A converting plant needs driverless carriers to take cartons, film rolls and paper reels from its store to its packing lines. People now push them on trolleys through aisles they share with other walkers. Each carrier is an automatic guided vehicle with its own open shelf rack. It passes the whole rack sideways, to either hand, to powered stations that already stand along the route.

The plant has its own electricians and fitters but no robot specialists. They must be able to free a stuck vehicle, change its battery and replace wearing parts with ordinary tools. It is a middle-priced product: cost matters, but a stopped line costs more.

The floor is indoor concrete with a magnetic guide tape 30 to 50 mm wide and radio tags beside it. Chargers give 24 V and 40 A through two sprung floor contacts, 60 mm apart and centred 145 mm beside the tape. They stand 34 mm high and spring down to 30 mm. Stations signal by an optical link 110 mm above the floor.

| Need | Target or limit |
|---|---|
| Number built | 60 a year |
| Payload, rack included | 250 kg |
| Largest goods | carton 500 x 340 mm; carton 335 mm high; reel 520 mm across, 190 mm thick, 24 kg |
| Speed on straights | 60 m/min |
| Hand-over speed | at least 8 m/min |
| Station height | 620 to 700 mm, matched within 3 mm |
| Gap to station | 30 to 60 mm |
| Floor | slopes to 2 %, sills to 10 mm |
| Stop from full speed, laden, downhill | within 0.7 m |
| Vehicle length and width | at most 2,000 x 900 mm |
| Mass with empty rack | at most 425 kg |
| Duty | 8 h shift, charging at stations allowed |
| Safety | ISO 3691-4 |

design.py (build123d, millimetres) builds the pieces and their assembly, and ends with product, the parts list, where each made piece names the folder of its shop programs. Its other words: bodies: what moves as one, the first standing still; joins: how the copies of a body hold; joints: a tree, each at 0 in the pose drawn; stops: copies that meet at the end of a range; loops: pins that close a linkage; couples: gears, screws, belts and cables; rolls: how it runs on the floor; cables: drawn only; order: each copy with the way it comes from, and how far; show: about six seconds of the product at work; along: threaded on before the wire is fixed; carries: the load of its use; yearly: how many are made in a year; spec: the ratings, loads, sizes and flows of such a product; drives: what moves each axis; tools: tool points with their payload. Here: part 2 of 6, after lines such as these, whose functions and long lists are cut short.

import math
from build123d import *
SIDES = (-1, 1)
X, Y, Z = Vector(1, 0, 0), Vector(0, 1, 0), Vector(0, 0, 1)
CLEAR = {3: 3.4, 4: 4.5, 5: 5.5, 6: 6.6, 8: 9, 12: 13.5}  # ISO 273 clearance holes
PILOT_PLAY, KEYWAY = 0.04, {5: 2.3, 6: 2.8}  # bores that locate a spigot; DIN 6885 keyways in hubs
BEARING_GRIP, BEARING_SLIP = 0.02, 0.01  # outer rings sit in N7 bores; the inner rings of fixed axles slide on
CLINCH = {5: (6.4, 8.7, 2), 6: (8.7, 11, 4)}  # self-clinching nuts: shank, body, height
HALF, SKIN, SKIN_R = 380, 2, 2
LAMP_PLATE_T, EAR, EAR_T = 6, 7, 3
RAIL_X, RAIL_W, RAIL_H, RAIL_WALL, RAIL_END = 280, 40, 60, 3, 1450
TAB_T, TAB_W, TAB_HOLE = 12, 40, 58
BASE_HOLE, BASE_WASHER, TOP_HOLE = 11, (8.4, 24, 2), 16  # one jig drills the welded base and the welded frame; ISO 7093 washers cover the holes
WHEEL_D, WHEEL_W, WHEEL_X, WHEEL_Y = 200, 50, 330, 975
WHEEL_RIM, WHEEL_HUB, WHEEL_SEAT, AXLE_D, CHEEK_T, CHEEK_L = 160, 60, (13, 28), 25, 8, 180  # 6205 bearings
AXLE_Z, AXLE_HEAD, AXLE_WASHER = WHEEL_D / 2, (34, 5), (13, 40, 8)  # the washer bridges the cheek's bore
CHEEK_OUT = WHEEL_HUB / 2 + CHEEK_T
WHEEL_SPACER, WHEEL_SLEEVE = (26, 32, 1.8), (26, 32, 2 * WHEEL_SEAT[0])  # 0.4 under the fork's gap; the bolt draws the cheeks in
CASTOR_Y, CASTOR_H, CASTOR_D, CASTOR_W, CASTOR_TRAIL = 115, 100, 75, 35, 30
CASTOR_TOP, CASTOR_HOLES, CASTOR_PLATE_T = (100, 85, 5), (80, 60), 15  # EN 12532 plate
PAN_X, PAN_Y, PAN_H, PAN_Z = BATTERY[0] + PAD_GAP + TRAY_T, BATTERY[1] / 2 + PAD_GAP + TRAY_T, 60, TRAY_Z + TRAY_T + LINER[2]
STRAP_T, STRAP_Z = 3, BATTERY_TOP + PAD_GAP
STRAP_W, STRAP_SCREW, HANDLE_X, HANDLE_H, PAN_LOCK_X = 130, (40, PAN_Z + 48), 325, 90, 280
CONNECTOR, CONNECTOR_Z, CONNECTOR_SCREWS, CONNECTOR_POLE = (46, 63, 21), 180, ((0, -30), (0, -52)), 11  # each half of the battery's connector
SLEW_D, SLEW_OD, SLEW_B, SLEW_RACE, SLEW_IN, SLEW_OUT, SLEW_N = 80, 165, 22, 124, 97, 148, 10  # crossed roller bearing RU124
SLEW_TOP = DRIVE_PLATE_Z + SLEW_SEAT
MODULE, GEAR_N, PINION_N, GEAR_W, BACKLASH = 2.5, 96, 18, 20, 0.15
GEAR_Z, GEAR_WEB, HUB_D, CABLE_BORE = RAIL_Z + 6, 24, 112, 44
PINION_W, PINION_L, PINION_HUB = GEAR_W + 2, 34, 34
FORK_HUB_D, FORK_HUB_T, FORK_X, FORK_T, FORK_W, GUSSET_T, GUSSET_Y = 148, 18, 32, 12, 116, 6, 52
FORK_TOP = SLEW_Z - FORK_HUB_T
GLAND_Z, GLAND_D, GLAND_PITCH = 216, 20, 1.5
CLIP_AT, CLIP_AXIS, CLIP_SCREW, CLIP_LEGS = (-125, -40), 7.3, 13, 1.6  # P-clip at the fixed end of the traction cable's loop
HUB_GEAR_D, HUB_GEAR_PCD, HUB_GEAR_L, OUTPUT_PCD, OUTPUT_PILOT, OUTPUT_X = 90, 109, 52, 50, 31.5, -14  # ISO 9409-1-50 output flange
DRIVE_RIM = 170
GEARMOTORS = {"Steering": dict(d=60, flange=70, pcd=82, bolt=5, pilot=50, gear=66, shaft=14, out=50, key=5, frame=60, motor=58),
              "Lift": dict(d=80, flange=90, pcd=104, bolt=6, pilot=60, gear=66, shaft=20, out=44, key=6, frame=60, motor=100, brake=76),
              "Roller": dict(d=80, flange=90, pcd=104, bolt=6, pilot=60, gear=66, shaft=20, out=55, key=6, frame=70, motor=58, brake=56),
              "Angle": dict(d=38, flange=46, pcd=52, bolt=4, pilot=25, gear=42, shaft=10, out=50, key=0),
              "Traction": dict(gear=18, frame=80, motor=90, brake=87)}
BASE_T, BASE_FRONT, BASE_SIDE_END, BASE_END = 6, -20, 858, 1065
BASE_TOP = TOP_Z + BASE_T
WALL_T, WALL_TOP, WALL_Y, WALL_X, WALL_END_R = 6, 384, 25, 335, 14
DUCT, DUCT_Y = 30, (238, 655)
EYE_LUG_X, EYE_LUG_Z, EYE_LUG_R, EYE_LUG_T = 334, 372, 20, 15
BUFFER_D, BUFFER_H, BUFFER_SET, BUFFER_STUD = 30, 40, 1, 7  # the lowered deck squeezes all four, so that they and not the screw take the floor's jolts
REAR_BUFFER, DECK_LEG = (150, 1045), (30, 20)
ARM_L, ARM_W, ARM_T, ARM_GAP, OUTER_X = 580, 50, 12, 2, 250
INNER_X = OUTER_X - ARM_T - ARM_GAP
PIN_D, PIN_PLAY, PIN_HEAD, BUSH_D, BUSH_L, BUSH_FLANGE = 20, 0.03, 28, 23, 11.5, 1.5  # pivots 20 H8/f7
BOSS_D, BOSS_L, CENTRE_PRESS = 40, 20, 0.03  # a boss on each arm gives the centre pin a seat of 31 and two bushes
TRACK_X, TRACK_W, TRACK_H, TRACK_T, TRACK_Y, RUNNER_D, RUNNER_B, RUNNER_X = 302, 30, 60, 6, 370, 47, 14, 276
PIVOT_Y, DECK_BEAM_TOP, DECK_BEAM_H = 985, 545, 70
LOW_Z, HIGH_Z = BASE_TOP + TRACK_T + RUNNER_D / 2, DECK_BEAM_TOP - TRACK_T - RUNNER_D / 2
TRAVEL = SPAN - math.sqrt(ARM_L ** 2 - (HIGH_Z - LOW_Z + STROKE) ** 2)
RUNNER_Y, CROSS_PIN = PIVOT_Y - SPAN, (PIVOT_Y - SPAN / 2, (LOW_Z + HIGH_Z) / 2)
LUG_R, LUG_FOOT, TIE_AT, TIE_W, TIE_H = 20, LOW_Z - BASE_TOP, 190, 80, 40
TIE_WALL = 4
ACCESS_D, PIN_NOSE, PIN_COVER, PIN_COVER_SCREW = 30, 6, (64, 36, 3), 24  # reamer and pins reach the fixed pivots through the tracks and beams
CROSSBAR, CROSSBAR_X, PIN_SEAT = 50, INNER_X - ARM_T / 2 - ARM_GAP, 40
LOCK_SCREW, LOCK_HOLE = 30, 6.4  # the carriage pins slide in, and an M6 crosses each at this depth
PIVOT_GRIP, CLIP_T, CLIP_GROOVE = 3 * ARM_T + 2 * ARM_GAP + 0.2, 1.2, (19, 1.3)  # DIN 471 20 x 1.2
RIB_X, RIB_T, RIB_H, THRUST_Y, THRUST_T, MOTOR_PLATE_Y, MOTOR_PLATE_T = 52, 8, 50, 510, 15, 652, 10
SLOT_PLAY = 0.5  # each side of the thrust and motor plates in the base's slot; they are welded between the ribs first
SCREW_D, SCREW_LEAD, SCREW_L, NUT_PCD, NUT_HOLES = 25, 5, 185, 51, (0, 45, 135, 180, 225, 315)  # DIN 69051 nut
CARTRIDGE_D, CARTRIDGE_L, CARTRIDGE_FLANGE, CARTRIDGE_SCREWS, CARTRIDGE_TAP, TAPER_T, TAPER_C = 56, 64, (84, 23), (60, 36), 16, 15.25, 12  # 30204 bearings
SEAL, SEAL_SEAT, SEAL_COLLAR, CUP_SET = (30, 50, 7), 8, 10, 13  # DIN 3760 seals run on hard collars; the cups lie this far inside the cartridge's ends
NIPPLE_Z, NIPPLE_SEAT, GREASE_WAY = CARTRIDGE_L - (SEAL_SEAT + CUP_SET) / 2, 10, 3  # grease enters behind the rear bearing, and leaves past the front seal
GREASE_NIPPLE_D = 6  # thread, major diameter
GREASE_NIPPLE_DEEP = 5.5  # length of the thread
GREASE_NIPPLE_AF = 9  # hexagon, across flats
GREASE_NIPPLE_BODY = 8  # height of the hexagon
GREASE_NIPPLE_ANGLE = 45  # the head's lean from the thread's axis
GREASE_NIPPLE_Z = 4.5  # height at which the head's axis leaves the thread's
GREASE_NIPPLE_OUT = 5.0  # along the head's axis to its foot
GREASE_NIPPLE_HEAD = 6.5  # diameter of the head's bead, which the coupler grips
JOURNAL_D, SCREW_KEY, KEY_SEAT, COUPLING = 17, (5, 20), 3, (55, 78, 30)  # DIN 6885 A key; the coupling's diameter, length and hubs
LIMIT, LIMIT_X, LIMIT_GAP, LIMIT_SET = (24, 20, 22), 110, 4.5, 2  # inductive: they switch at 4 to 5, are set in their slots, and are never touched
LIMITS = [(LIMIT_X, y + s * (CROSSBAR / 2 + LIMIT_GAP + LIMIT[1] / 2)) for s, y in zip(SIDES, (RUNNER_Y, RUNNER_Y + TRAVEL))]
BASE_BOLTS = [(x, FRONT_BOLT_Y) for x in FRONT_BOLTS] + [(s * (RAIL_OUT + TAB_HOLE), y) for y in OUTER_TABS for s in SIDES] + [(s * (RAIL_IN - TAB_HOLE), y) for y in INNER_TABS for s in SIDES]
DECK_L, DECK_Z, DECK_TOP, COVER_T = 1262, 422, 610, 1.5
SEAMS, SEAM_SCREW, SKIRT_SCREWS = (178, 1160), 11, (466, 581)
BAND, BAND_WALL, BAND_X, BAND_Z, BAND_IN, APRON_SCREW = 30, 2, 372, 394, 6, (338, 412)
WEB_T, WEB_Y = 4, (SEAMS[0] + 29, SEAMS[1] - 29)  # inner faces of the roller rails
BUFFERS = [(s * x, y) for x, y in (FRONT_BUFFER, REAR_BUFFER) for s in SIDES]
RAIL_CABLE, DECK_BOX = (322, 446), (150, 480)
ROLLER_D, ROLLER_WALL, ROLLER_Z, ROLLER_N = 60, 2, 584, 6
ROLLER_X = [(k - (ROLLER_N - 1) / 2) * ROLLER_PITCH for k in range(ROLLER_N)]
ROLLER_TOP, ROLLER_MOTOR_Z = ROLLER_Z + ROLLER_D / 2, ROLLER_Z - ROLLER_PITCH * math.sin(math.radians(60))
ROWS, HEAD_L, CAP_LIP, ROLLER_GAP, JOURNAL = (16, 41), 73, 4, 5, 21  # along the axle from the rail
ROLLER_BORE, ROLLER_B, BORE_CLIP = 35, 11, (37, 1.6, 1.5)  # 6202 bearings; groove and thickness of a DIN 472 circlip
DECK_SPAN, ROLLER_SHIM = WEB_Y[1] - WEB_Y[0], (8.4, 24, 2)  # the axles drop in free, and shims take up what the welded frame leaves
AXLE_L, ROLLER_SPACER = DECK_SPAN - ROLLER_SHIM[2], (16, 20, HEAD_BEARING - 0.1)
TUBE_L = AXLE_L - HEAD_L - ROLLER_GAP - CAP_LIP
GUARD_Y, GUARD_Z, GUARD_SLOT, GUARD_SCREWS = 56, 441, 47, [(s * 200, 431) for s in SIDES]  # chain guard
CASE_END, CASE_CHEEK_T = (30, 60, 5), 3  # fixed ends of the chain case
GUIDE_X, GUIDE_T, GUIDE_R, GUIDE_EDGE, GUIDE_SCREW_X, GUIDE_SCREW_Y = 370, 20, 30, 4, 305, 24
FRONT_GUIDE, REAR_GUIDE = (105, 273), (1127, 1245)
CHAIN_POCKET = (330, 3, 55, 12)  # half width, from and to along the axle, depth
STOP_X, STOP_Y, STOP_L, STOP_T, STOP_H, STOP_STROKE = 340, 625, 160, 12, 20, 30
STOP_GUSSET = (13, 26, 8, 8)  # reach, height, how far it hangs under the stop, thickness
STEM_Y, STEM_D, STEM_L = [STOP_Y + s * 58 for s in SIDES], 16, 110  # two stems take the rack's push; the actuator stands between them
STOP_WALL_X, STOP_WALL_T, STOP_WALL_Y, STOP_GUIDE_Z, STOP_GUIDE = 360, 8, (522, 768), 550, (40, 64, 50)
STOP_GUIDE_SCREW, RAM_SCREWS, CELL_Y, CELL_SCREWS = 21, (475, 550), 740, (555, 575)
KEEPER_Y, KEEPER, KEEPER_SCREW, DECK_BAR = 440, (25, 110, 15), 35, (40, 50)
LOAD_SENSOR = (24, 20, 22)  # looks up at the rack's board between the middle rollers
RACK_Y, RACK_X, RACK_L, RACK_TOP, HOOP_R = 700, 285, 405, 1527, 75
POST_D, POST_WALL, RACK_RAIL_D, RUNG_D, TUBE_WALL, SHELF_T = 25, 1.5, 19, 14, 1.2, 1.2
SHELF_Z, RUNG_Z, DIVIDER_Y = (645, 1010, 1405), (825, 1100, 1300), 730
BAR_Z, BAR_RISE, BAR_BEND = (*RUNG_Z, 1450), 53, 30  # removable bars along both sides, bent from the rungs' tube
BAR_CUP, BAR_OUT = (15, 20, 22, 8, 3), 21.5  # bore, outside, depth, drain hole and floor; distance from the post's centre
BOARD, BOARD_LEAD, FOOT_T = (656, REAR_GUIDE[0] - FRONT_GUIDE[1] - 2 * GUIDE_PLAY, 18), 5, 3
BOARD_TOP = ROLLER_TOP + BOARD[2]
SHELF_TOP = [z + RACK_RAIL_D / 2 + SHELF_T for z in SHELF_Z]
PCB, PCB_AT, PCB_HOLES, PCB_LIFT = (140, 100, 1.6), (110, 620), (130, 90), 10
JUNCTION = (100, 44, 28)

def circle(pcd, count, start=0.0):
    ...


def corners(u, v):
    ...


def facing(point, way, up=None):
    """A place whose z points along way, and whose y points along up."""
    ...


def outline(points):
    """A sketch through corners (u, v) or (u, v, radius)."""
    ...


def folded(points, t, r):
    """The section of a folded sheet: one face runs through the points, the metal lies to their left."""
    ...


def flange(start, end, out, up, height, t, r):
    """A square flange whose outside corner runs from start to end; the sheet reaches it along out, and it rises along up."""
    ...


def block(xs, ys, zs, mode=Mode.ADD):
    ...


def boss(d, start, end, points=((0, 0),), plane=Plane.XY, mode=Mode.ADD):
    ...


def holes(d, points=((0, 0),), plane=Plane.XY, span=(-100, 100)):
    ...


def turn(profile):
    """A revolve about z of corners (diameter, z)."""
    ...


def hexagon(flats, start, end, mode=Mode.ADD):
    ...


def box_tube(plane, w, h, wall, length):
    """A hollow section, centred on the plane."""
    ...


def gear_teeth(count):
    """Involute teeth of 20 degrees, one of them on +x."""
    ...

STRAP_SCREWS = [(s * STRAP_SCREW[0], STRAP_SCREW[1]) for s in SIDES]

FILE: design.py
def make_battery_strap():
    """Presses a pad on both blocks and is screwed to the pan's ends; its foot runs on to the door as a pull handle."""
    with BuildPart() as part:
        points = [(-PAN_X, STRAP_SCREW[1] - 12), (-PAN_X, STRAP_Z), (PAN_X, STRAP_Z), (PAN_X, PAN_Z), (HANDLE_X, PAN_Z), (HANDLE_X, PAN_Z + HANDLE_H)]
        extrude(Plane.XZ * folded(points, STRAP_T, STRAP_T), STRAP_W / 2, both=True)
        holes(CLEAR[5], STRAP_SCREWS, Plane.YZ, (-PAN_X - STRAP_T, PAN_X + STRAP_T))
        holes(4, [(y, CONNECTOR_Z + z) for z, y in CONNECTOR_SCREWS], Plane.YZ, (0, HANDLE_X - 10))
        holes(CLEAR[5], [(PAN_LOCK_X, 0)])
        with BuildSketch(Plane.YZ.offset(HANDLE_X)):
            with Locations((0, PAN_Z + HANDLE_H - 35)):
                SlotOverall(100, 32)
        extrude(amount=-STRAP_T, mode=Mode.SUBTRACT)
    return part.part


def make_wheel_axle():
    """z = 0 is the face under its head. It passes both cheeks, which are reamed in line, and a bolt clamps it from the inside."""
    (head, high), end, seat = AXLE_HEAD, 1 - 2 * CHEEK_OUT, AXLE_D - BEARING_SLIP
    with BuildPart() as part:
        turn([(0, end + 30), (12, end + 30), (12, end), (seat - 4, end), (seat, end + 2), (seat, 0), (head, 0), (head, high - 1), (head - 2, high), (0, high)])
    return part.part


def make_wheel_sleeve():
    return make_ring(*WHEEL_SLEEVE)


def make_axle_washer():
    return make_ring(*AXLE_WASHER)


def make_wheel_spacer():
    return make_ring(*WHEEL_SPACER)


# ---------------------------------------------------------------- steered drive unit

def make_steering_gear():
    """z = 0 seats on the bearing's inner ring."""
    low, pilot = GEAR_Z - SLEW_TOP, SLEW_D - 0.02
    with BuildPart() as part:
        extrude(Plane.XY.offset(low) * gear_teeth(GEAR_N), GEAR_W, Z)
        turn([(0, -6), (pilot - 2, -6), (pilot, -5), (pilot, 0), (HUB_D, 0), (HUB_D, low), (0, low)])
        holes(210, span=(GEAR_WEB, 50))
        holes(CABLE_BORE)
        chamfer(part.edges().filter_by(GeomType.CIRCLE).filter_by(lambda e: abs(e.radius - CABLE_BORE / 2) < 0.01), 2)
        holes(CLEAR[5], circle(SLEW_IN, SLEW_N))
    return part.part


def pinion(unit):
    with BuildPart() as part:
        extrude(gear_teeth(PINION_N).rotate(Axis.Z, 180 / PINION_N), PINION_W, Z)
        turn([(0, PINION_W), (PINION_HUB, PINION_W), (PINION_HUB, PINION_L - 1), (PINION_HUB - 2, PINION_L), (0, PINION_L)])
        holes(unit["shaft"])
        if unit["key"]:
            block((0, unit["shaft"] / 2 + KEYWAY[unit["key"]]), (-unit["key"] / 2, unit["key"] / 2), (0, PINION_L), Mode.SUBTRACT)  # DIN 6885
        holes(5, [(0, SET_SCREW_Z)], Plane.XZ, (0, PINION_HUB))
    return part.part


SET_SCREW_Z = (PINION_W + PINION_L) / 2


def make_steering_pinion():
    return pinion(GEARMOTORS["Steering"])


def make_sensor_pinion():
    return pinion(GEARMOTORS["Angle"])


def make_fork_hub(stock=0.0):
    """z = 0 seats under the bearing's inner ring. That face and the pilot keep their stock until the fork is welded."""
    pilot = SLEW_D - 0.02
    with BuildPart() as part:
        turn([(CABLE_BORE + 4, -FORK_HUB_T), (FORK_HUB_D, -FORK_HUB_T), (FORK_HUB_D, -4), (HUB_D, -4), (HUB_D, stock), (pilot + 2 * stock, stock), (pilot + 2 * stock, 5 - stock), (pilot - 2, 6),
              (CABLE_BORE + 4, 6), (CABLE_BORE, 4), (CABLE_BORE, 2 - FORK_HUB_T)])
        holes(5, circle(SLEW_IN, SLEW_N))
    return part.part


def make_fork_plate():
    high = FORK_TOP - AXLE_Z
    with BuildPart() as part:
        with BuildSketch():
            Circle(66)
            Polygon((-66, 0), (66, 0), (FORK_W / 2, high), (-FORK_W / 2, high), align=None)
        extrude(amount=FORK_T)
        holes(HUB_GEAR_D + PILOT_PLAY)
        holes(5, circle(HUB_GEAR_PCD, 8, 22.5))
        holes(GLAND_D, [(0, GLAND_Z - AXLE_Z)])
    return part.part


def make_fork_gusset():
    """Its outer face meets a steering stop, about 5 degrees beyond the range."""
    with BuildPart() as part:
        extrude(outline([(0, 0), (0, -70), (8, -70), (46, -22), (46, 0)]), GUSSET_T / 2, both=True)
    return part.part


def make_drive_hub():
    """z = 0 seats on the gearbox's output flange; the gearbox lies inside the rim."""
    outer, inner, rim = OUTPUT_X + WHEEL_W / 2, OUTPUT_X - WHEEL_W / 2, DRIVE_RIM + 0.1
    with BuildPart() as part:
        turn([(OUTPUT_PILOT + 0.02, 0), (DRIVE_RIM - 20, 0), (DRIVE_RIM - 20, inner), (rim - 2, inner), (rim, inner + 1), (rim, outer - 1), (rim - 2, outer), (OUTPUT_PILOT + 0.02, outer)])
        holes(CLEAR[6], circle(OUTPUT_PCD, 6))
    return part.part


# ---------------------------------------------------------------- lift

BASE_BAR_Y = PIVOT_Y + LUG_FOOT
RIB_Y = RUNNER_Y + TRAVEL + CROSSBAR / 2
LIMIT_SCREWS = [(x + s * (LIMIT[0] / 2 + EAR), y) for x, y in LIMITS for s in SIDES]


def make_lift_base():
    x = HALF - SKIN
    with BuildPart() as part:
        extrude(outline([(-x, BASE_FRONT, 10), (x, BASE_FRONT, 10), (x, BASE_SIDE_END, 5), (TRACK_X + 8, BASE_SIDE_END, 10), (TRACK_X + 8, BASE_END, 10),
                         (-TRACK_X - 8, BASE_END, 10), (-TRACK_X - 8, BASE_SIDE_END, 10), (-x, BASE_SIDE_END, 5)]), BASE_T)
        block((-RIB_X - SLOT_PLAY, RIB_X + SLOT_PLAY), (THRUST_Y - 45, PIVOT_Y), (0, BASE_T), Mode.SUBTRACT)
        with BuildSketch():
            with Locations((0, 210)):  # window that reaches the gear guard and the fork's screws
                RectangleRounded(520, 280, 30)
            with Locations((-150, 735), (150, 735)):
                RectangleRounded(130, 390, 30)
        extrude(amount=BASE_T, mode=Mode.SUBTRACT)
        holes(BASE_HOLE, BASE_BOLTS)
        holes(8, BUFFERS)
        holes(4, LIMIT_SCREWS)
    return part.part


def make_base_front_wall():
    high = WALL_TOP - BASE_TOP
    with BuildPart() as part:
        extrude(outline([(-BAND_X, 0), (BAND_X, 0), (BAND_X, high, WALL_END_R), (-BAND_X, high, WALL_END_R)]), WALL_T)
    return part.part


def make_base_side_wall():
    with BuildPart() as part:
        Box(WALL_T, BASE_SIDE_END - 6 - WALL_Y - WALL_T, WALL_TOP - BASE_TOP)
    return part.part


def make_base_gusset():
    high = WALL_TOP - BASE_TOP
    with BuildPart() as part:
        extrude(outline([(0, 0), (38, 0), (38, 5), (5, high), (0, high)]), WALL_T / 2, both=True)
    return part.part


def make_eye_lug():
    """Takes a hoist ring; a screw keeps its thread clean."""
    foot, top = BASE_TOP - EYE_LUG_Z, WALL_TOP - EYE_LUG_Z
    with BuildPart() as part:
        extrude(outline([(-EYE_LUG_R, foot), (EYE_LUG_R, foot), (EYE_LUG_R, top, WALL_END_R), (-EYE_LUG_R, top, WALL_END_R)]), EYE_LUG_T)
        holes(10)
    return part.part


def make_side_tube():
    with BuildPart() as part:
        box_tube(Plane.XZ, DUCT, DUCT, BAND_WALL, DUCT_Y[1] - DUCT_Y[0])
    return part.part


def make_lower_track():
    """Channel; its back lies on x = 0 and it opens to +x."""
    h = TRACK_H / 2
    with BuildPart() as part:
        extrude(Plane.XZ * outline([(0, -h), (TRACK_W, -h), (TRACK_W, TRACK_T - h), (TRACK_T, TRACK_T - h), (TRACK_T, h - TRACK_T), (TRACK_W, h - TRACK_T), (TRACK_W, h), (0, h)]), (BASE_BAR_Y - TRACK_Y) / 2, both=True)
        holes(ACCESS_D, [(PIVOT_Y - (BASE_BAR_Y + TRACK_Y) / 2, 0)], Plane.YZ)
    return part.part


def make_base_bar():
    with BuildPart() as part:
        Box(2 * TRACK_X, TAB_T, RIB_H)
    return part.part


def make_thrust_rib():
    """Its front end stops the crossbar at full lift."""
    with BuildPart() as part:
        Box(RIB_T, BASE_BAR_Y - RIB_Y, RIB_H)
    return part.part


def make_thrust_plate():
    with BuildPart() as part:
        block((-RIB_X, RIB_X), (-42, 42), (0, THRUST_T))
        holes(CARTRIDGE_D)
        holes(CLEAR[6], corners(*CARTRIDGE_SCREWS))
    return part.part


def make_motor_plate():
    unit = GEARMOTORS["Lift"]
    with BuildPart() as part:
        block((-RIB_X, RIB_X), (-48, 48), (0, MOTOR_PLATE_T))
        holes(unit["pilot"] + PILOT_PLAY)
        holes(unit["bolt"], circle(unit["pcd"], 4, 45))
    return part.part


def make_base_lug():
    """Takes half of one arm's thrust; it is welded to the base and to the bar behind it."""
    top = RIB_H - LUG_FOOT
    with BuildPart() as part:
        extrude(outline([(-60, -LUG_FOOT), (LUG_FOOT, -LUG_FOOT), (LUG_FOOT, top), (-14, top, 15), (-60, 8 - LUG_FOOT)]), ARM_T / 2, both=True)
        holes(PIN_D)
    return part.part


def make_deck_lug():
    with BuildPart() as part:
        with BuildSketch():
            Circle(LUG_R)
            Rectangle(2 * LUG_R, LUG_FOOT, align=(Align.CENTER, Align.MAX))
        extrude(amount=ARM_T / 2, both=True)
        holes(PIN_D)
    return part.part


def make_scissor_arm():
    with BuildPart() as part:
        with BuildSketch():
            SlotCenterToCenter(ARM_L, ARM_W)
        extrude(amount=ARM_T / 2, both=True)
        holes(BUSH_D, [(k * ARM_L / 2, 0) for k in (-1, 0, 1)])
    return part.part


def make_arm_boss():
    """Welded to the middle of an arm, and reamed with it."""
    return make_ring(BUSH_D, BOSS_D, BOSS_L)


def make_outer_tie():
    with BuildPart() as part:
        box_tube(Plane.XY, TIE_W, TIE_H, TIE_WALL, 2 * OUTER_X - ARM_T)
    return part.part


def make_inner_tie():
    with BuildPart() as part:
        box_tube(Plane.XY, TIE_W, TIE_H, TIE_WALL, 2 * INNER_X - ARM_T)
    return part.part


NUT_SCREWS = [circle(NUT_PCD, 1, a)[0] for a in NUT_HOLES]
LOCK_SCREWS = [(s * (CROSSBAR_X - LOCK_SCREW), 0) for s in SIDES]


def make_crossbar():
    with BuildPart() as part:
        Box(2 * CROSSBAR_X, CROSSBAR, CROSSBAR)
        holes(SCREW_D + 3, plane=Plane.XZ)
        holes(6, NUT_SCREWS, Plane.XZ, (CROSSBAR / 2 - 20, CROSSBAR / 2))
        for s in SIDES:
            holes(PIN_D, plane=Plane.YZ, span=(s * (CROSSBAR_X - PIN_SEAT - 4), s * CROSSBAR_X))
        holes(CLEAR[6], LOCK_SCREWS, span=(0, CROSSBAR / 2))
        holes(6, LOCK_SCREWS, span=(-CROSSBAR / 2, 0))
    return part.part


def clip_end(grip, end):
    """The running end of a pin: circlip groove at grip, and a lead-in."""
    d, (root, wide) = PIN_D - PIN_PLAY, CLIP_GROOVE
    return [(d, grip), (root, grip), (root, grip + wide), (d, grip + wide), (d, end - 1), (d - 2, end), (0, end)]


def pin_head():
    return [(0, -4), (PIN_HEAD - 1, -4), (PIN_HEAD, -3.5), (PIN_HEAD, 0)]


HUB_L = ARM_T + BOSS_L
CENTRE_GRIP = 2 * HUB_L + ARM_GAP + BUSH_FLANGE + 0.2
RUNNER_SEAT, CARRIAGE_SEAT = RUNNER_X - OUTER_X - ARM_T / 2, RUNNER_X - CROSSBAR_X
PIN_TIP = TRACK_X - TRACK_T - 1 - RUNNER_X  # the tips guide the scissor between the tracks' backs


def make_pivot_pin():
    with BuildPart() as part:
        turn([*pin_head(), (PIN_D - PIN_PLAY, 0), *clip_end(PIVOT_GRIP, PIVOT_GRIP + 4.5)])
    return part.part


DECK_PIN_X = INNER_X + 1.5 * ARM_T + ARM_GAP + 0.1


def make_deck_pin():
    """Its long nose finds the bores; its head ends under the cover on the beam, and has a thread for a puller."""
    d, back = PIN_D - PIN_PLAY, DECK_PIN_X - TRACK_X + 0.2
    with BuildPart() as part:
        turn([(0, back + 16), (6, back + 16), (6, back), (PIN_HEAD - 1, back), (PIN_HEAD, back + 0.5), (PIN_HEAD, 0), (d, 0), (d, PIVOT_GRIP), (d - 5, PIVOT_GRIP + PIN_NOSE), (0, PIVOT_GRIP + PIN_NOSE)])
    return part.part


def make_pin_cover():
    with BuildPart() as part:
        with BuildSketch():
            RectangleRounded(*PIN_COVER[:2], 6)
        extrude(amount=PIN_COVER[2])
        holes(CLEAR[5], [(s * PIN_COVER_SCREW, 0) for s in SIDES])
    return part.part


def make_centre_pin():
    seat = BUSH_D + CENTRE_PRESS
    with BuildPart() as part:
        turn([*pin_head(), (seat, 0), (seat, HUB_L - 1), (BUSH_D - 1, HUB_L), (PIN_D - PIN_PLAY, HUB_L), *clip_end(CENTRE_GRIP, CENTRE_GRIP + 4.5)])
    return part.part


def make_runner_pin():
    with BuildPart() as part:
        turn([(0, -ARM_T), (BUSH_D - 1, -ARM_T), (BUSH_D + 0.04, 1 - ARM_T), (BUSH_D + 0.04, 0), (PIN_HEAD, 0), (PIN_HEAD, RUNNER_SEAT), (PIN_D - PIN_PLAY, RUNNER_SEAT),
              *clip_end(RUNNER_SEAT + RUNNER_B + 0.1, RUNNER_SEAT + PIN_TIP)])
    return part.part


def make_carriage_pin():
    """z = 0 is the crossbar's end. It slides through the arm's bush by hand; its collar stands between the arm and the runner."""
    d, collar = PIN_D - PIN_PLAY, ARM_GAP + ARM_T + 0.2
    with BuildPart() as part:
        turn([(0, -PIN_SEAT), (d - 2, -PIN_SEAT), (d, 1 - PIN_SEAT), (d, collar), (PIN_HEAD, collar), (PIN_HEAD, CARRIAGE_SEAT), (d, CARRIAGE_SEAT),
              *clip_end(CARRIAGE_SEAT + RUNNER_B + 0.1, CARRIAGE_SEAT + PIN_TIP)])
        holes(LOCK_HOLE, [(0, -LOCK_SCREW)], Plane.XZ)
    return part.part


def make_bearing_cartridge():
    """Two taper roller bearings stand back to back; their cups are pressed home on its middle shoulder, and a seal closes each end."""
    (rim, thick), end, body = CARTRIDGE_FLANGE, CARTRIDGE_L, CARTRIDGE_D - 0.04
    seat, seal, shoulder = 47 - BEARING_GRIP, SEAL[1], CUP_SET + TAPER_C
    bore = [(seal + 1, 0), (seal, 1), (seal, SEAL_SEAT), (47.5, SEAL_SEAT), (47.5, CUP_SET - 0.5), (seat, CUP_SET), (seat, shoulder), (40, shoulder)]
    with BuildPart() as part:
        turn([(body - 2, 0), (body, 1), (body, end - thick), (rim, end - thick), (rim, end), *[(d, end - z) for d, z in bore], *bore[::-1]])
        holes(6, corners(*CARTRIDGE_SCREWS), span=(end - thick, end - thick + CARTRIDGE_TAP))
        holes(GREASE_WAY, [(0, NIPPLE_Z)], Plane.XZ, (-rim, 0))
        holes(6, [(0, NIPPLE_Z)], Plane.XZ, (-rim, NIPPLE_SEAT - rim / 2))
    return part.part


def make_seal_collar(stock=0.0):
    """Clamped on the screw against a bearing's cone; the seal runs on it. Its outside and its faces keep their stock until it is hard."""
    d, low, high = SEAL[0] + 2 * stock, -stock, SEAL_COLLAR + stock
    with BuildPart() as part:
        turn([(20.1, low), (SEAL[0] - 2 - 2 * stock, low), (d, 1 + stock), (d, SEAL_COLLAR - 1 - stock), (SEAL[0] - 2 - 2 * stock, high), (20.1, high)])
    return part.part


# ---------------------------------------------------------------- deck

BAND_L = DECK_L - 2 * BAND_IN
RIVET_NUT_HOLE, RIVET_NUT_HEAD = 6, 0.5  # blind rivet nut M4, reduced head


def band_tube(length):
    """Mitred at both ends; +y is the inside of the frame."""
    with BuildPart(mode=Mode.PRIVATE) as part:
        box_tube(Plane.YZ, BAND, BAND, BAND_WALL, length)
        extrude(outline([(-length / 2 - 1, -BAND / 2 - 1), (length / 2 + 1, -BAND / 2 - 1), (length / 2 - BAND - 1, BAND / 2 + 1), (BAND + 1 - length / 2, BAND / 2 + 1)]), BAND, both=True, mode=Mode.INTERSECT)
    return part.part


def make_deck_side_tube():
    with BuildPart() as part:
        add(band_tube(BAND_L))
    return part.part


def make_deck_end_tube():
    with BuildPart() as part:
        add(band_tube(2 * BAND_X))
        holes(RIVET_NUT_HOLE, [(s * APRON_SCREW[0], APRON_SCREW[1] - BAND_Z - BAND / 2) for s in SIDES], Plane.XZ, (BAND / 2 - 3, BAND))
    return part.part


def make_apron():
    with BuildPart() as part:
        block((4 - BAND_X, BAND_X - 4), (BAND_Z + 4, DECK_Z), (0, COVER_T))
        holes(CLEAR[4], [(s * APRON_SCREW[0], APRON_SCREW[1]) for s in SIDES])
    return part.part


def make_roller_rail():
    """Its inner face lies on y = 0; the flanges point to -y and carry the covers."""
    x, top, low, bend, unit = HALF - COVER_T, DECK_TOP - COVER_T, BAND_Z + BAND, 2 * WEB_T, GEARMOTORS["Roller"]
    seam = SEAMS[0] - WEB_Y[0]
    with BuildPart() as part:
        block((bend - x, x - bend), (-WEB_T, 0), (low, top - bend))
        flange((bend + 3 - x, 0, top), (x - bend - 3, 0, top), Z, -Y, 44, WEB_T, WEB_T)
        for s in SIDES:
            flange((s * x, 0, low), (s * x, 0, top - bend - 3), s * X, -Y, 52, WEB_T, WEB_T)
        web = dict(plane=Plane.XZ, span=(0, WEB_T))
        holes(CLEAR[8], [(u, ROLLER_Z) for u in ROLLER_X], **web)
        holes(unit["pilot"] + 0.3, [(0, ROLLER_MOTOR_Z)], **web)
        holes(CLINCH[6][0], [(u, ROLLER_MOTOR_Z + v) for u, v in circle(unit["pcd"], 4, 45)], **web)
        holes(25, [(s * RAIL_CABLE[0], RAIL_CABLE[1]) for s in SIDES], **web)
        holes(4, [(DECK_BOX[0] + s * (JUNCTION[0] / 2 + EAR), DECK_BOX[1]) for s in SIDES], **web)
        holes(4, GUARD_SCREWS, **web)
        holes(4, [(seam + s * SEAM_SCREW, z) for s in SIDES for z in SKIRT_SCREWS], Plane.YZ, (-HALF, HALF))
        holes(CLINCH[6][0], [(s * GUIDE_SCREW_X, -GUIDE_SCREW_Y) for s in SIDES], Plane.XY.offset(top), (-WEB_T, 0))
    return part.part


def neck_slots(places, plane):
    """Open at the top, for the rollers' necks."""
    with BuildSketch(plane, mode=Mode.PRIVATE) as sketch:
        with Locations(*[(x, z + 25) for x, z in places]):
            SlotCenterToCenter(50, GUARD_SLOT, rotation=90)
    extrude(sketch.sketch, 5, both=True, mode=Mode.SUBTRACT)


def make_chain_guard():
    """Screwed to the front roller rail; it drops out downward with the rollers in place."""
    x, bend = TRACK_X - TRACK_W - 3, 2 * COVER_T
    with BuildPart() as part:
        extrude(Plane.YZ * folded([(0, GUARD_Z - 17), (0, GUARD_Z), (GUARD_Y - COVER_T, GUARD_Z), (GUARD_Y - COVER_T, DECK_TOP - 2)][::-1], COVER_T, COVER_T), x - bend, both=True)
        for s in SIDES:
            flange((s * x, GUARD_Y, GUARD_Z + bend + 1), (s * x, GUARD_Y, DECK_BEAM_TOP), s * X, -Y, GUARD_Y - 2, COVER_T, COVER_T)
        neck_slots([(u, ROLLER_Z) for u in ROLLER_X], Plane.XZ.offset(-GUARD_Y))
        holes(CLEAR[4], GUARD_SCREWS, Plane.XZ, (-5, 5))
    return part.part


def make_chain_case_end():
    """An angle; its outer corner is the origin."""
    w, h, t = CASE_END
    with BuildPart() as part:
        extrude(Plane.XZ * outline([(0, 0), (w, 0), (w, t), (t, t), (t, h), (0, h)]), (GUARD_Y - CASE_CHEEK_T) / 2, both=True)
    return part.part


def make_chain_case_cheek():
    """Stands on the deck's beam, round the outer roller's neck."""
    with BuildPart() as part:
        block((TRACK_X - TRACK_W, TRACK_X + CASE_END[0]), (DECK_BEAM_TOP, DECK_TOP - 2), (-CASE_CHEEK_T / 2, CASE_CHEEK_T / 2))
        neck_slots([(ROLLER_X[-1], ROLLER_Z)], Plane.XY)
    return part.part


KEEPER_Z = DECK_BEAM_TOP - TRACK_H + TRACK_T - KEEPER[2] / 2


def deck_beam(side):
    """An angle that rides on the upper runners; its outer top corner is the origin."""
    points = [(0, 0), (-TRACK_W, 0), (-TRACK_W, -TRACK_T), (-TRACK_T, -TRACK_T), (-TRACK_T, -DECK_BEAM_H), (0, -DECK_BEAM_H)]
    with BuildPart() as part:
        extrude(Plane.XZ * outline(points), DECK_SPAN / 2, both=True)
        holes(CLEAR[6], [(side * (KEEPER_Y + s * KEEPER_SCREW - sum(WEB_Y) / 2), KEEPER_Z - DECK_BEAM_TOP) for s in SIDES], Plane.YZ)
        y, z = side * (PIVOT_Y - sum(WEB_Y) / 2), HIGH_Z - DECK_BEAM_TOP
        holes(ACCESS_D, [(y, z)], Plane.YZ)
        holes(5, [(y + s * PIN_COVER_SCREW, z) for s in SIDES], Plane.YZ)
    return part.part


def make_left_beam():
    return deck_beam(-1)


def make_right_beam():
    return deck_beam(1)


def make_runner_keeper():
    with BuildPart() as part:
        Box(*KEEPER)
        holes(6, [(s * KEEPER_SCREW, 0) for s in SIDES], Plane.YZ)
    return part.part


DECK_BAR_Y, DECK_BAR_TOP = BASE_BAR_Y + DECK_BAR[0] / 2, DECK_BEAM_TOP - TRACK_T


def make_deck_bar():
    with BuildPart() as part:
        box_tube(Plane.YZ, *DECK_BAR, RAIL_WALL, 2 * (TRACK_X - TRACK_T))
        holes(4, [(s * (LOAD_SENSOR[0] / 2 + EAR), 0) for s in SIDES], span=(0, DECK_BAR[1]))
    return part.part


def make_deck_leg():
    """Stands on a buffer when the deck is down."""
    with BuildPart() as part:
        Box(*DECK_LEG, DECK_BAR_TOP - DECK_BAR[1] - BAND_Z, align=(Align.CENTER, Align.CENTER, Align.MIN))
    return part.part


STOP_WALL_SCREWS = {5: [(y + s * STOP_GUIDE_SCREW, STOP_GUIDE_Z) for y in STEM_Y for s in SIDES], 4: [(STOP_Y, z) for z in RAM_SCREWS] + [(CELL_Y, z) for z in CELL_SCREWS]}


def make_stop_wall():
    low, high = BAND_Z + BAND, STOP_GUIDE_Z + 36
    with BuildPart() as part:
        extrude(Plane.YZ * outline([(STOP_WALL_Y[0], low), (STOP_WALL_Y[1], low), (STOP_WALL_Y[1], high, 8), (STOP_WALL_Y[0], high, 8)]), STOP_WALL_T / 2, both=True)
        for d, points in STOP_WALL_SCREWS.items():
            holes(CLEAR[d], points, Plane.YZ)
    return part.part


def make_stop_rib():
    """Ties the stop's wall to the deck's beam and side tube; the cables pass under it."""
    low, under, foot = BAND_Z + BAND, DECK_BEAM_TOP - DECK_BEAM_H, BAND_X - BAND
    with BuildPart() as part:
        extrude(outline([(TRACK_X, under), (foot, under, 15), (foot, low), (STOP_WALL_X, low), (STOP_WALL_X, DECK_BEAM_TOP), (TRACK_X, DECK_BEAM_TOP)]), STOP_WALL_T / 2, both=True)
    return part.part


def make_stop_guide():
    with BuildPart() as part:
        Box(*STOP_GUIDE)
        holes(STEM_D)
        holes(5, [(s * STOP_GUIDE_SCREW, 0) for s in SIDES], Plane.YZ, (STOP_GUIDE[0] / 2 - 18, STOP_GUIDE[0] / 2))
    return part.part


def make_stop_stem():
    d = STEM_D - 0.08
    with BuildPart() as part:
        turn([(0, -STEM_L), (d - 2, -STEM_L), (d, 1 - STEM_L), (d, -0.5), (d - 1, 0), (5, 0), (5, -18), (0, -18)])
    return part.part


def make_load_stop():
    with BuildPart() as part:
        extrude(Plane.YZ * outline([(-STOP_L / 2, 0, 2), (STOP_L / 2, 0, 2), (STOP_L / 2, STOP_H, 6), (-STOP_L / 2, STOP_H, 6)]), STOP_T / 2, both=True)
        holes(CLEAR[5], [(0, y - STOP_Y) for y in (*STEM_Y, STOP_Y)])
    return part.part


def make_stop_gusset():
    """Stiffens the middle of a load stop, on its outer face."""
    reach, high, _, thick = STOP_GUSSET
    with BuildPart() as part:
        extrude(outline([(0, 0), (reach, 0), (reach, 6), (3, high), (0, high)]), thick / 2, both=True)
    return part.part


def deck_cover(seam):
    """The outside of its end face lies on y = 0; it reaches to the seam."""
    bend, web = 2 * COVER_T, seam + WEB_Y[0] - SEAMS[0]
    with BuildPart() as part:
        block((bend - HALF, HALF - bend), (0, COVER_T), (DECK_Z, DECK_TOP - bend))
        flange((bend + 1 - HALF, 0, DECK_TOP), (HALF - bend - 1, 0, DECK_TOP), Z, Y, web - 2, COVER_T, COVER_T)
        block((-HALF, HALF), (bend + 1.5, seam - 0.5), (DECK_TOP - COVER_T, DECK_TOP))
        for s in SIDES:
            flange((s * HALF, 0, DECK_Z), (s * HALF, 0, DECK_TOP - bend - 1), s * X, Y, seam - 0.5, COVER_T, COVER_T)
            block((s * HALF, s * (HALF - COVER_T)), (bend + 1.5, seam - 0.5), (DECK_TOP - 2 * bend, DECK_TOP - COVER_T - 0.4))
        holes(CLEAR[4], [(seam - SEAM_SCREW, z) for z in SKIRT_SCREWS], Plane.YZ, (-HALF, HALF))
        holes(8, [(s * GUIDE_SCREW_X, web - GUIDE_SCREW_Y) for s in SIDES], Plane.XY.offset(DECK_TOP), (-2, 1))
    return part.part


def make_deck_front_cover():
    return deck_cover(SEAMS[0])


def make_deck_rear_cover():
    return deck_cover(DECK_L - SEAMS[1])


def make_deck_skirt():
    """The outside face lies on x = 0."""
    y, bend, top = (SEAMS[1] - SEAMS[0]) / 2, 2 * COVER_T, DECK_TOP - 1
    with BuildPart() as part:
        block((-COVER_T, 0), (0.5 - y, y - 0.5), (DECK_Z, top - bend))
        flange((0, 31 - y, top), (0, y - 31, top), Z, -X, 14, COVER_T, COVER_T)
        holes(CLEAR[4], [(s * (y - SEAM_SCREW), z) for s in SIDES for z in SKIRT_SCREWS], Plane.YZ)
    return part.part


GUIDE_BORE = (14, 9)  # counterbore and its depth


def guide_plate(outer, inner):
    """y = 0 is the roller rail's inner face; the rack runs along the edge at +y, which has a lead-in at each end."""
    with BuildPart(mode=Mode.PRIVATE) as part:
        extrude(outline([(-GUIDE_X, outer, GUIDE_R), (GUIDE_X, outer, GUIDE_R), (GUIDE_X, inner - 14, 12), (GUIDE_X - 50, inner, 60), (50 - GUIDE_X, inner, 60), (-GUIDE_X, inner - 14, 12)]), GUIDE_T)
        fillet(part.edges().group_by(Axis.Z)[-1], GUIDE_EDGE)
        screws = [(s * GUIDE_SCREW_X, -GUIDE_SCREW_Y) for s in SIDES]
        holes(CLEAR[6], screws)
        holes(GUIDE_BORE[0], screws, span=(GUIDE_T - GUIDE_BORE[1], GUIDE_T))
    return part.part


def make_front_guide():
    half, start, end, depth = CHAIN_POCKET
    with BuildPart() as part:
        add(guide_plate(*(y - WEB_Y[0] for y in FRONT_GUIDE)))
        extrude(outline([(-half, start, 10), (half, start, 10), (half, end, 10), (-half, end, 10)]), depth, mode=Mode.SUBTRACT)
    return part.part

def make_rear_guide():
    with BuildPart() as part:
        add(guide_plate(*(WEB_Y[1] - y for y in REAR_GUIDE[::-1])))
    return part.part


def make_roller_tube():
    with BuildPart() as part:
        boss(ROLLER_D, 0, TUBE_L)
        holes(ROLLER_D - 2 * ROLLER_WALL, span=(0, TUBE_L))
    return part.part


def make_roller_cap():
    """z = 0 is its outer face."""
    spigot, seat = ROLLER_D - 2 * ROLLER_WALL - 0.2, ROLLER_BORE - BEARING_GRIP
    with BuildPart() as part:
        turn([(36, 0), (ROLLER_D - 1, 0), (ROLLER_D, 0.5), (ROLLER_D, CAP_LIP), (spigot, CAP_LIP), (spigot, 15), (spigot - 2, 16), (30, 16), (30, ROLLER_B), (seat, ROLLER_B), (seat, 0.5)])
    return part.part


def make_roller_axle():
    end, seat = AXLE_L / 2, 15 - BEARING_SLIP
    half = [(0, end - 22), (8, end - 22), (8, end), (14, end), (seat, end - 0.5), (seat, end - JOURNAL), (18, end - JOURNAL)]
    with BuildPart() as part:
        turn([*[(d, -z) for d, z in half], *half[::-1]])
    return part.part


def make_roller_spacer():
    return make_ring(*ROLLER_SPACER)


# ---------------------------------------------------------------- rack

HOOP_H = RACK_TOP - BOARD_TOP - FOOT_T


def make_rack_hoop():
    with BuildPart() as part:
        with BuildLine(Plane.XZ):
            FilletPolyline((-RACK_X, 0), (-RACK_X, HOOP_H), (RACK_X, HOOP_H), (RACK_X, 0), radius=HOOP_R)
        with BuildSketch():
            with Locations((-RACK_X, 0)):
                Circle(POST_D / 2)
                Circle(POST_D / 2 - POST_WALL, mode=Mode.SUBTRACT)
        sweep()
    return part.part


# Notched tubes along x: diameter, wall, centres of the tubes that they meet, diameter of those, and how far short of those centres they end
NOTCHED = {"Rack rung": (RUNG_D, TUBE_WALL, 2 * RACK_X, POST_D, 10.5), "Rack cross rail": (RACK_RAIL_D, TUBE_WALL, 2 * RACK_X, POST_D, 9.7),
           "Rack side rail": (RACK_RAIL_D, TUBE_WALL, 2 * RACK_L, POST_D, 9.7), "Rack top rail": (RACK_RAIL_D, TUBE_WALL, DIVIDER_Y - RACK_Y + RACK_L, POST_D, 9.7),
           "Rack rear rail": (RACK_RAIL_D, TUBE_WALL, RACK_Y + RACK_L - DIVIDER_Y, POST_D, 9.7),
           "Shelf bearer": (RACK_RAIL_D, TUBE_WALL, 2 * RACK_X, RACK_RAIL_D, 5), "Divider post": (POST_D, POST_WALL, SHELF_Z[2] + RACK_RAIL_D / 2 - SHELF_Z[1], RACK_RAIL_D, 4)}


def notched_tube(name, ends=2):
    d, wall, centres, meets, short = NOTCHED[name]
    with BuildPart() as part:
        boss(d, short, centres - short * (ends - 1), plane=Plane.YZ)
        holes(d - 2 * wall, plane=Plane.YZ, span=(0, centres))
        holes(meets, [(0, 0), (centres, 0)][:ends])
    return part.part


def make_rack_rung():
    return notched_tube("Rack rung")


def make_rack_cross_rail():
    return notched_tube("Rack cross rail")


def make_rack_side_rail():
    return notched_tube("Rack side rail")


def make_rack_top_rail():
    return notched_tube("Rack top rail")


def make_rack_rear_rail():
    """Carries the top shelf on from the divider."""
    return notched_tube("Rack rear rail")


def make_shelf_bearer():
    return notched_tube("Shelf bearer")


def make_divider_post():
    return notched_tube("Divider post", 1)


def shelf(rear, notches, ears=()):
    with BuildPart() as part:
        block((-RACK_X - 2, RACK_X + 2), (-RACK_L - 2, rear + 2), (0, SHELF_T))
        holes(POST_D + 2, [(s * RACK_X, y) for s in SIDES for y in notches])
        for y in ears:
            boss(POST_D, 0, SHELF_T, [(s * RACK_X, y) for s in SIDES])
    return part.part


def make_bottom_shelf():
    return shelf(RACK_L, (-RACK_L, RACK_L))


def make_middle_shelf():
    return shelf(RACK_L, (-RACK_L, DIVIDER_Y - RACK_Y, RACK_L))


def make_top_shelf():
    return shelf(RACK_L, (-RACK_L, RACK_L), (DIVIDER_Y - RACK_Y,))


def make_divider():
    with BuildPart() as part:
        block((POST_D / 2 - RACK_X, RACK_X - POST_D / 2), (0, SHELF_Z[2] - RACK_RAIL_D / 2 - SHELF_TOP[1]), (-SHELF_T / 2, SHELF_T / 2))
    return part.part


def make_bar_cup():
    """z = 0 is its floor; it is notched to the post on its -x side."""
    bore, outside, deep, drain, floor = BAR_CUP
    with BuildPart() as part:
        boss(outside, -floor, deep)
        holes(bore, span=(0, deep))
        holes(drain)
        holes(POST_D, [(-BAR_OUT, 0)])
    return part.part


def make_rack_bar():
    """Its bent ends stand in two cups; it lifts out for loading."""
    with BuildPart() as part:
        with BuildLine(Plane.YZ):
            FilletPolyline((-RACK_L, 0), (-RACK_L, BAR_RISE), (RACK_L, BAR_RISE), (RACK_L, 0), radius=BAR_BEND)
        with BuildSketch():
            with Locations((0, -RACK_L)):
                Circle(RUNG_D / 2)
                Circle(RUNG_D / 2 - TUBE_WALL, mode=Mode.SUBTRACT)
        sweep()
    return part.part


def make_rack_foot():
    plug = POST_D - 2 * POST_WALL - 0.2
    with BuildPart() as part:
        turn([(5, 0), (30, 0), (30, FOOT_T), (plug, FOOT_T), (plug, 11), (plug - 2, 12), (5, 12)])
    return part.part


FOOT_SINK = 11.2  # ISO 10642 M5


def make_rack_board():
    with BuildPart() as part:
        with BuildSketch():
            RectangleRounded(*BOARD[:2], 20)
        extrude(amount=BOARD[2])
        chamfer(part.edges().group_by(Axis.Z)[0], BOARD_LEAD)  # rides up on a roller that stands high
        with Locations(*[facing((x, y, 0), -Z) for x, y in corners(2 * RACK_X, 2 * RACK_L)]):
            CounterSinkHole(CLEAR[5] / 2, FOOT_SINK / 2 + 0.5, counter_sink_angle=90)
    return part.part


# ---------------------------------------------------------------- standard parts

def screw(d, length, head, high, socket, crown):
    with BuildPart() as part:
        turn([(0, -length), (d - 0.8, -length), (d, 0.4 - length), (d, 0), (head, 0), (head, crown[0]), (crown[1], high), (0, high)])
        hexagon(socket, 0.45 * high, high, Mode.SUBTRACT)
    return part.part


def make_cap_screw(d, length):
    head, socket = {3: (5.5, 2.5), 4: (7, 3), 5: (8.5, 4), 6: (10, 5), 8: (13, 6), 10: (16, 8)}[d]
    return screw(d, length, head, d, socket, (0.9 * d, 0.9 * head))


def make_button_screw(d, length):
    head, socket = {4: (7.6, 2.5), 5: (9.5, 3), 12: (21, 8)}[d]
    return screw(d, length, head, 0.55 * d, socket, (0.17 * d, 0.55 * head))


def make_hex_bolt(d, length):
    flats, high = {8: (13, 5.3), 12: (18, 7.5)}[d]
    with BuildPart() as part:
        turn([(0, -length), (d - 1.2, -length), (d, 0.6 - length), (d, 0), (0, 0)])
        hexagon(flats, 0, high)
    return part.part


def make_sunk_screw(length):
    with BuildPart() as part:
        turn([(0, -length), (4, -length), (5, 0.5 - length), (5, 2.5 - FOOT_SINK / 2), (FOOT_SINK, 0), (0, 0)])
        hexagon(3, -2.3, 0, Mode.SUBTRACT)
    return part.part


def make_set_screw(d, length):
    with BuildPart() as part:
        turn([(0, -length), (d - 1.2, -length), (d, 0.6 - length), (d, 0), (0, 0)])
        hexagon(d / 2, -2.5, 0, Mode.SUBTRACT)
    return part.part


def make_ring(bore, outside, width):
    with BuildPart() as part:
        boss(outside, 0, width)
        holes(bore, span=(0, width))
    return part.part


def make_hex_nut(d, flats, high):
    with BuildPart() as part:
        hexagon(flats, 0, high)
        holes(d)
    return part.part


def make_clinch_nut(d):
    shank, body, high = CLINCH[d]
    with BuildPart() as part:
        turn([(d, -0.9), (shank, -0.9), (shank, 0), (body, 0), (body, high), (d, high)])
    return part.part


def make_rivet_nut():
    """As it is set: the neck fills its hole; the collar that folds behind the wall is left out"""
    with BuildPart() as part:
        turn([(4, -10), (RIVET_NUT_HOLE, -10), (RIVET_NUT_HOLE, 0), (6.9, 0), (6.9, RIVET_NUT_HEAD), (4.7, RIVET_NUT_HEAD), (4.7, -5.5), (4, -5.5)])
    return part.part


def make_board_spacer():
    with BuildPart() as part:
        hexagon(5.5, 0, PCB_LIFT)
        boss(3, -6, 0)
        holes(3, span=(PCB_LIFT - 7, PCB_LIFT))
    return part.part


def make_circlip():
    with BuildPart() as part:
        with BuildSketch():
            with Locations((0.6, 0)):
                Circle(11.6)
            with Locations((-11.5, -3.2), (-11.5, 3.2)):
                Circle(2.4)
                Circle(1, mode=Mode.SUBTRACT)
            Circle(CLIP_GROOVE[0] / 2, mode=Mode.SUBTRACT)
            with Locations((-12, 0)):
                Rectangle(8, 1.4, mode=Mode.SUBTRACT)
        extrude(amount=CLIP_T)
    return part.part


def make_bore_circlip():
    groove, _, thick = BORE_CLIP
    with BuildPart() as part:
        with BuildSketch():
            Circle(groove / 2)
            with Locations((0, -0.7)):
                Circle(groove / 2 - 2.7, mode=Mode.SUBTRACT)
            with PolarLocations(groove / 2 - 2.9, 2, 248, 88):
                Circle(2.8)
                Circle(1.25, mode=Mode.SUBTRACT)
            Rectangle(6.8, groove, align=(Align.CENTER, Align.MAX), mode=Mode.SUBTRACT)
        extrude(amount=thick)
    return part.part


def make_shaft_seal():
    """Its back lies on z = 0, and it opens to +z."""
    d, outside, wide = SEAL
    with BuildPart() as part:
        turn([(d, 0.3), (d + 3, 0), (outside - 1.2, 0), (outside, 0.7), (outside, wide - 0.7), (outside - 1.2, wide), (outside - 5, wide), (outside - 5, 2), (d + 5, 2),
              (d + 5, wide - 0.5), (d + 3, wide - 0.5), (d, 5), (d + 3, 2), (d, 0.8)])
    return part.part


def make_grease_nipple_nipple():
    lean = math.radians(GREASE_NIPPLE_ANGLE)
    along = (math.sin(lean), 0, math.cos(lean))
    with BuildPart() as nipple:
        Cylinder(GREASE_NIPPLE_D / 2, GREASE_NIPPLE_DEEP, align=(Align.CENTER, Align.CENTER, Align.MAX))
        chamfer(nipple.edges().group_by(Axis.Z)[0], 0.6)
        with BuildSketch():
            RegularPolygon(GREASE_NIPPLE_AF / 2, 6, major_radius=False, rotation=30)  # a flat faces +x
        extrude(amount=GREASE_NIPPLE_BODY)
        with BuildSketch(Plane(origin=(0, 0, GREASE_NIPPLE_Z), x_dir=(along[2], 0, -along[0]), z_dir=(0, -1, 0))):  # half the head
            f = GREASE_NIPPLE_OUT
            Polygon((0, 0), (3, 0), (3, f), (2.45, f + 1.4), (2.45, f + 2.8), (GREASE_NIPPLE_HEAD / 2, f + 3.8), (GREASE_NIPPLE_HEAD / 2, f + 4.9), (1.6, f + 7.5), (0, f + 7.5), align=None)
        revolve(axis=Axis((0, 0, GREASE_NIPPLE_Z), along))
        with Locations(Plane(origin=(0, 0, GREASE_NIPPLE_Z), x_dir=(along[2], 0, -along[0]), z_dir=along).offset(GREASE_NIPPLE_OUT + 7.5)):
            Cylinder(1, 1, mode=Mode.SUBTRACT)
            with Locations((0, 0, -0.9)):
                Sphere(0.9)  # the ball that closes it
        with Locations((0, 0, -GREASE_NIPPLE_DEEP)):
            Cylinder(1.25, GREASE_NIPPLE_DEEP + GREASE_NIPPLE_Z, align=(Align.CENTER, Align.CENTER, Align.MIN), mode=Mode.SUBTRACT)
    return nipple.part


def make_flanged_bush():
    """z = 0 is the face under its flange."""
    with BuildPart() as part:
        turn([(PIN_D, BUSH_FLANGE - BUSH_L), (BUSH_D, BUSH_FLANGE - BUSH_L), (BUSH_D, 0), (30, 0), (30, BUSH_FLANGE), (PIN_D, BUSH_FLANGE)])
    return part.part


def make_grommet(hole, bore, outside, lip):
    """The sheet lies between z = 0 and -SKIN."""
    rim, mouth = 0.4 * lip, 0.2 * lip
    with BuildPart() as part:
        turn([(bore, lip, mouth), (outside, lip, rim), (outside, 0, rim), (hole, 0), (hole, -SKIN), (outside, -SKIN, rim), (outside, -SKIN - lip, rim), (bore, -SKIN - lip, mouth)])
    return part.part


def make_cable_bush():
    with BuildPart() as part:
        turn([(21, -2.5), (24, -2.5), (25.8, 0), (25, 0), (25, WEB_T), (29, WEB_T), (29, WEB_T + 2), (21, WEB_T + 2)])
    return part.part


def make_cable_gland():
    with BuildPart() as part:
        turn([(0, -10), (GLAND_D, -10), (GLAND_D, 0), (22, 0), (22, 24, 5), (0, 24)])
        hexagon(24, 0, 5)
        hexagon(24, 9, 17)
        holes(10)
    return part.part


def make_cable_clip():
    with BuildPart() as part:
        boss(2 * CLIP_AXIS, -6, 6, [(0, CLIP_AXIS)], Plane.XZ)
        block((0, CLIP_SCREW + 6), (-6, 6), (0, CLIP_LEGS))
        holes(10, [(0, CLIP_AXIS)], Plane.XZ)
        holes(5.3, [(CLIP_SCREW, 0)])
    return part.part


def make_thumb_screw():
    with BuildPart() as part:
        turn([(0, -8), (4.2, -8), (5, -7.6), (5, 0), (10, 0), (10, 7.5), (20, 7.5), (20, 11.5, 0.5), (0, 11.5)])
    return part.part


def make_screw_key():
    with BuildPart() as part:
        with BuildSketch():
            SlotOverall(*SCREW_KEY[::-1], rotation=90)
        extrude(amount=SCREW_KEY[0])
    return part.part


def make_buffer():
    with BuildPart() as part:
        turn([(0, -BUFFER_STUD), (8, -BUFFER_STUD), (8, 0), (BUFFER_D, 0), (BUFFER_D, BUFFER_H + BUFFER_SET, 3), (0, BUFFER_H + BUFFER_SET)])
    return part.part


# ---------------------------------------------------------------- bought mechanics

def make_tyre(rim):
    with BuildPart() as part:
        turn([(rim, -WHEEL_W / 2), (WHEEL_D, -WHEEL_W / 2, 4), (WHEEL_D, WHEEL_W / 2, 4), (rim, WHEEL_W / 2)])
    return part.part


def make_wheel_centre():
    half = [(46, WHEEL_SEAT[0]), (52, WHEEL_SEAT[0]), (52, WHEEL_SEAT[1]), (64, WHEEL_SEAT[1]), (68, 5), (WHEEL_RIM - 18, 5), (WHEEL_RIM - 14, WHEEL_W / 2), (WHEEL_RIM, WHEEL_W / 2)]
    with BuildPart() as part:
        turn([*[(d, -z) for d, z in half], *half[::-1]])
    return part.part


def make_castor_head():
    with BuildPart() as part:
        with BuildSketch():
            RectangleRounded(*CASTOR_TOP[:2], 8)
        extrude(amount=-CASTOR_TOP[2])
        turn([(0, -CASTOR_TOP[2]), (52, -CASTOR_TOP[2]), (60, -10), (14, -10), (14, -19.2), (20, -19.2), (17, -22), (0, -22)])
        holes(CLEAR[8], corners(*CASTOR_HOLES))
    return part.part


CASTOR_AXLE = CASTOR_D / 2 - CASTOR_H


def make_castor_fork():
    x = CASTOR_W / 2 + 7
    with BuildPart() as part:
        extrude(Plane.XZ * folded([(x, -80), (x, -15), (-x, -15), (-x, -80)], 4, 4), 60, both=True)
        extrude(Plane.YZ * outline([(-30, -14), (-30, -26), (CASTOR_TRAIL - 8, CASTOR_AXLE - 14, 8), (CASTOR_TRAIL + 14, CASTOR_AXLE - 10, 8), (30, -14)]), 30, both=True, mode=Mode.INTERSECT)
        turn([(0, -15), (64, -15), (60, -10.1), (0, -10.1)])
        holes(14.2, span=(-20, 0))
        boss(12, -x - 3, x + 3, [(CASTOR_TRAIL, CASTOR_AXLE)], Plane.YZ)
    return part.part


def make_castor_wheel():
    half = [(12.2, CASTOR_W / 2 + 2.8), (24, CASTOR_W / 2 + 2.8), (36, 12), (56, 12), (60, CASTOR_W / 2), (CASTOR_D, CASTOR_W / 2, 4)]
    with BuildPart() as part:
        turn([*[(d, -z, *r) for d, z, *r in half], *half[::-1]])
    return part.part
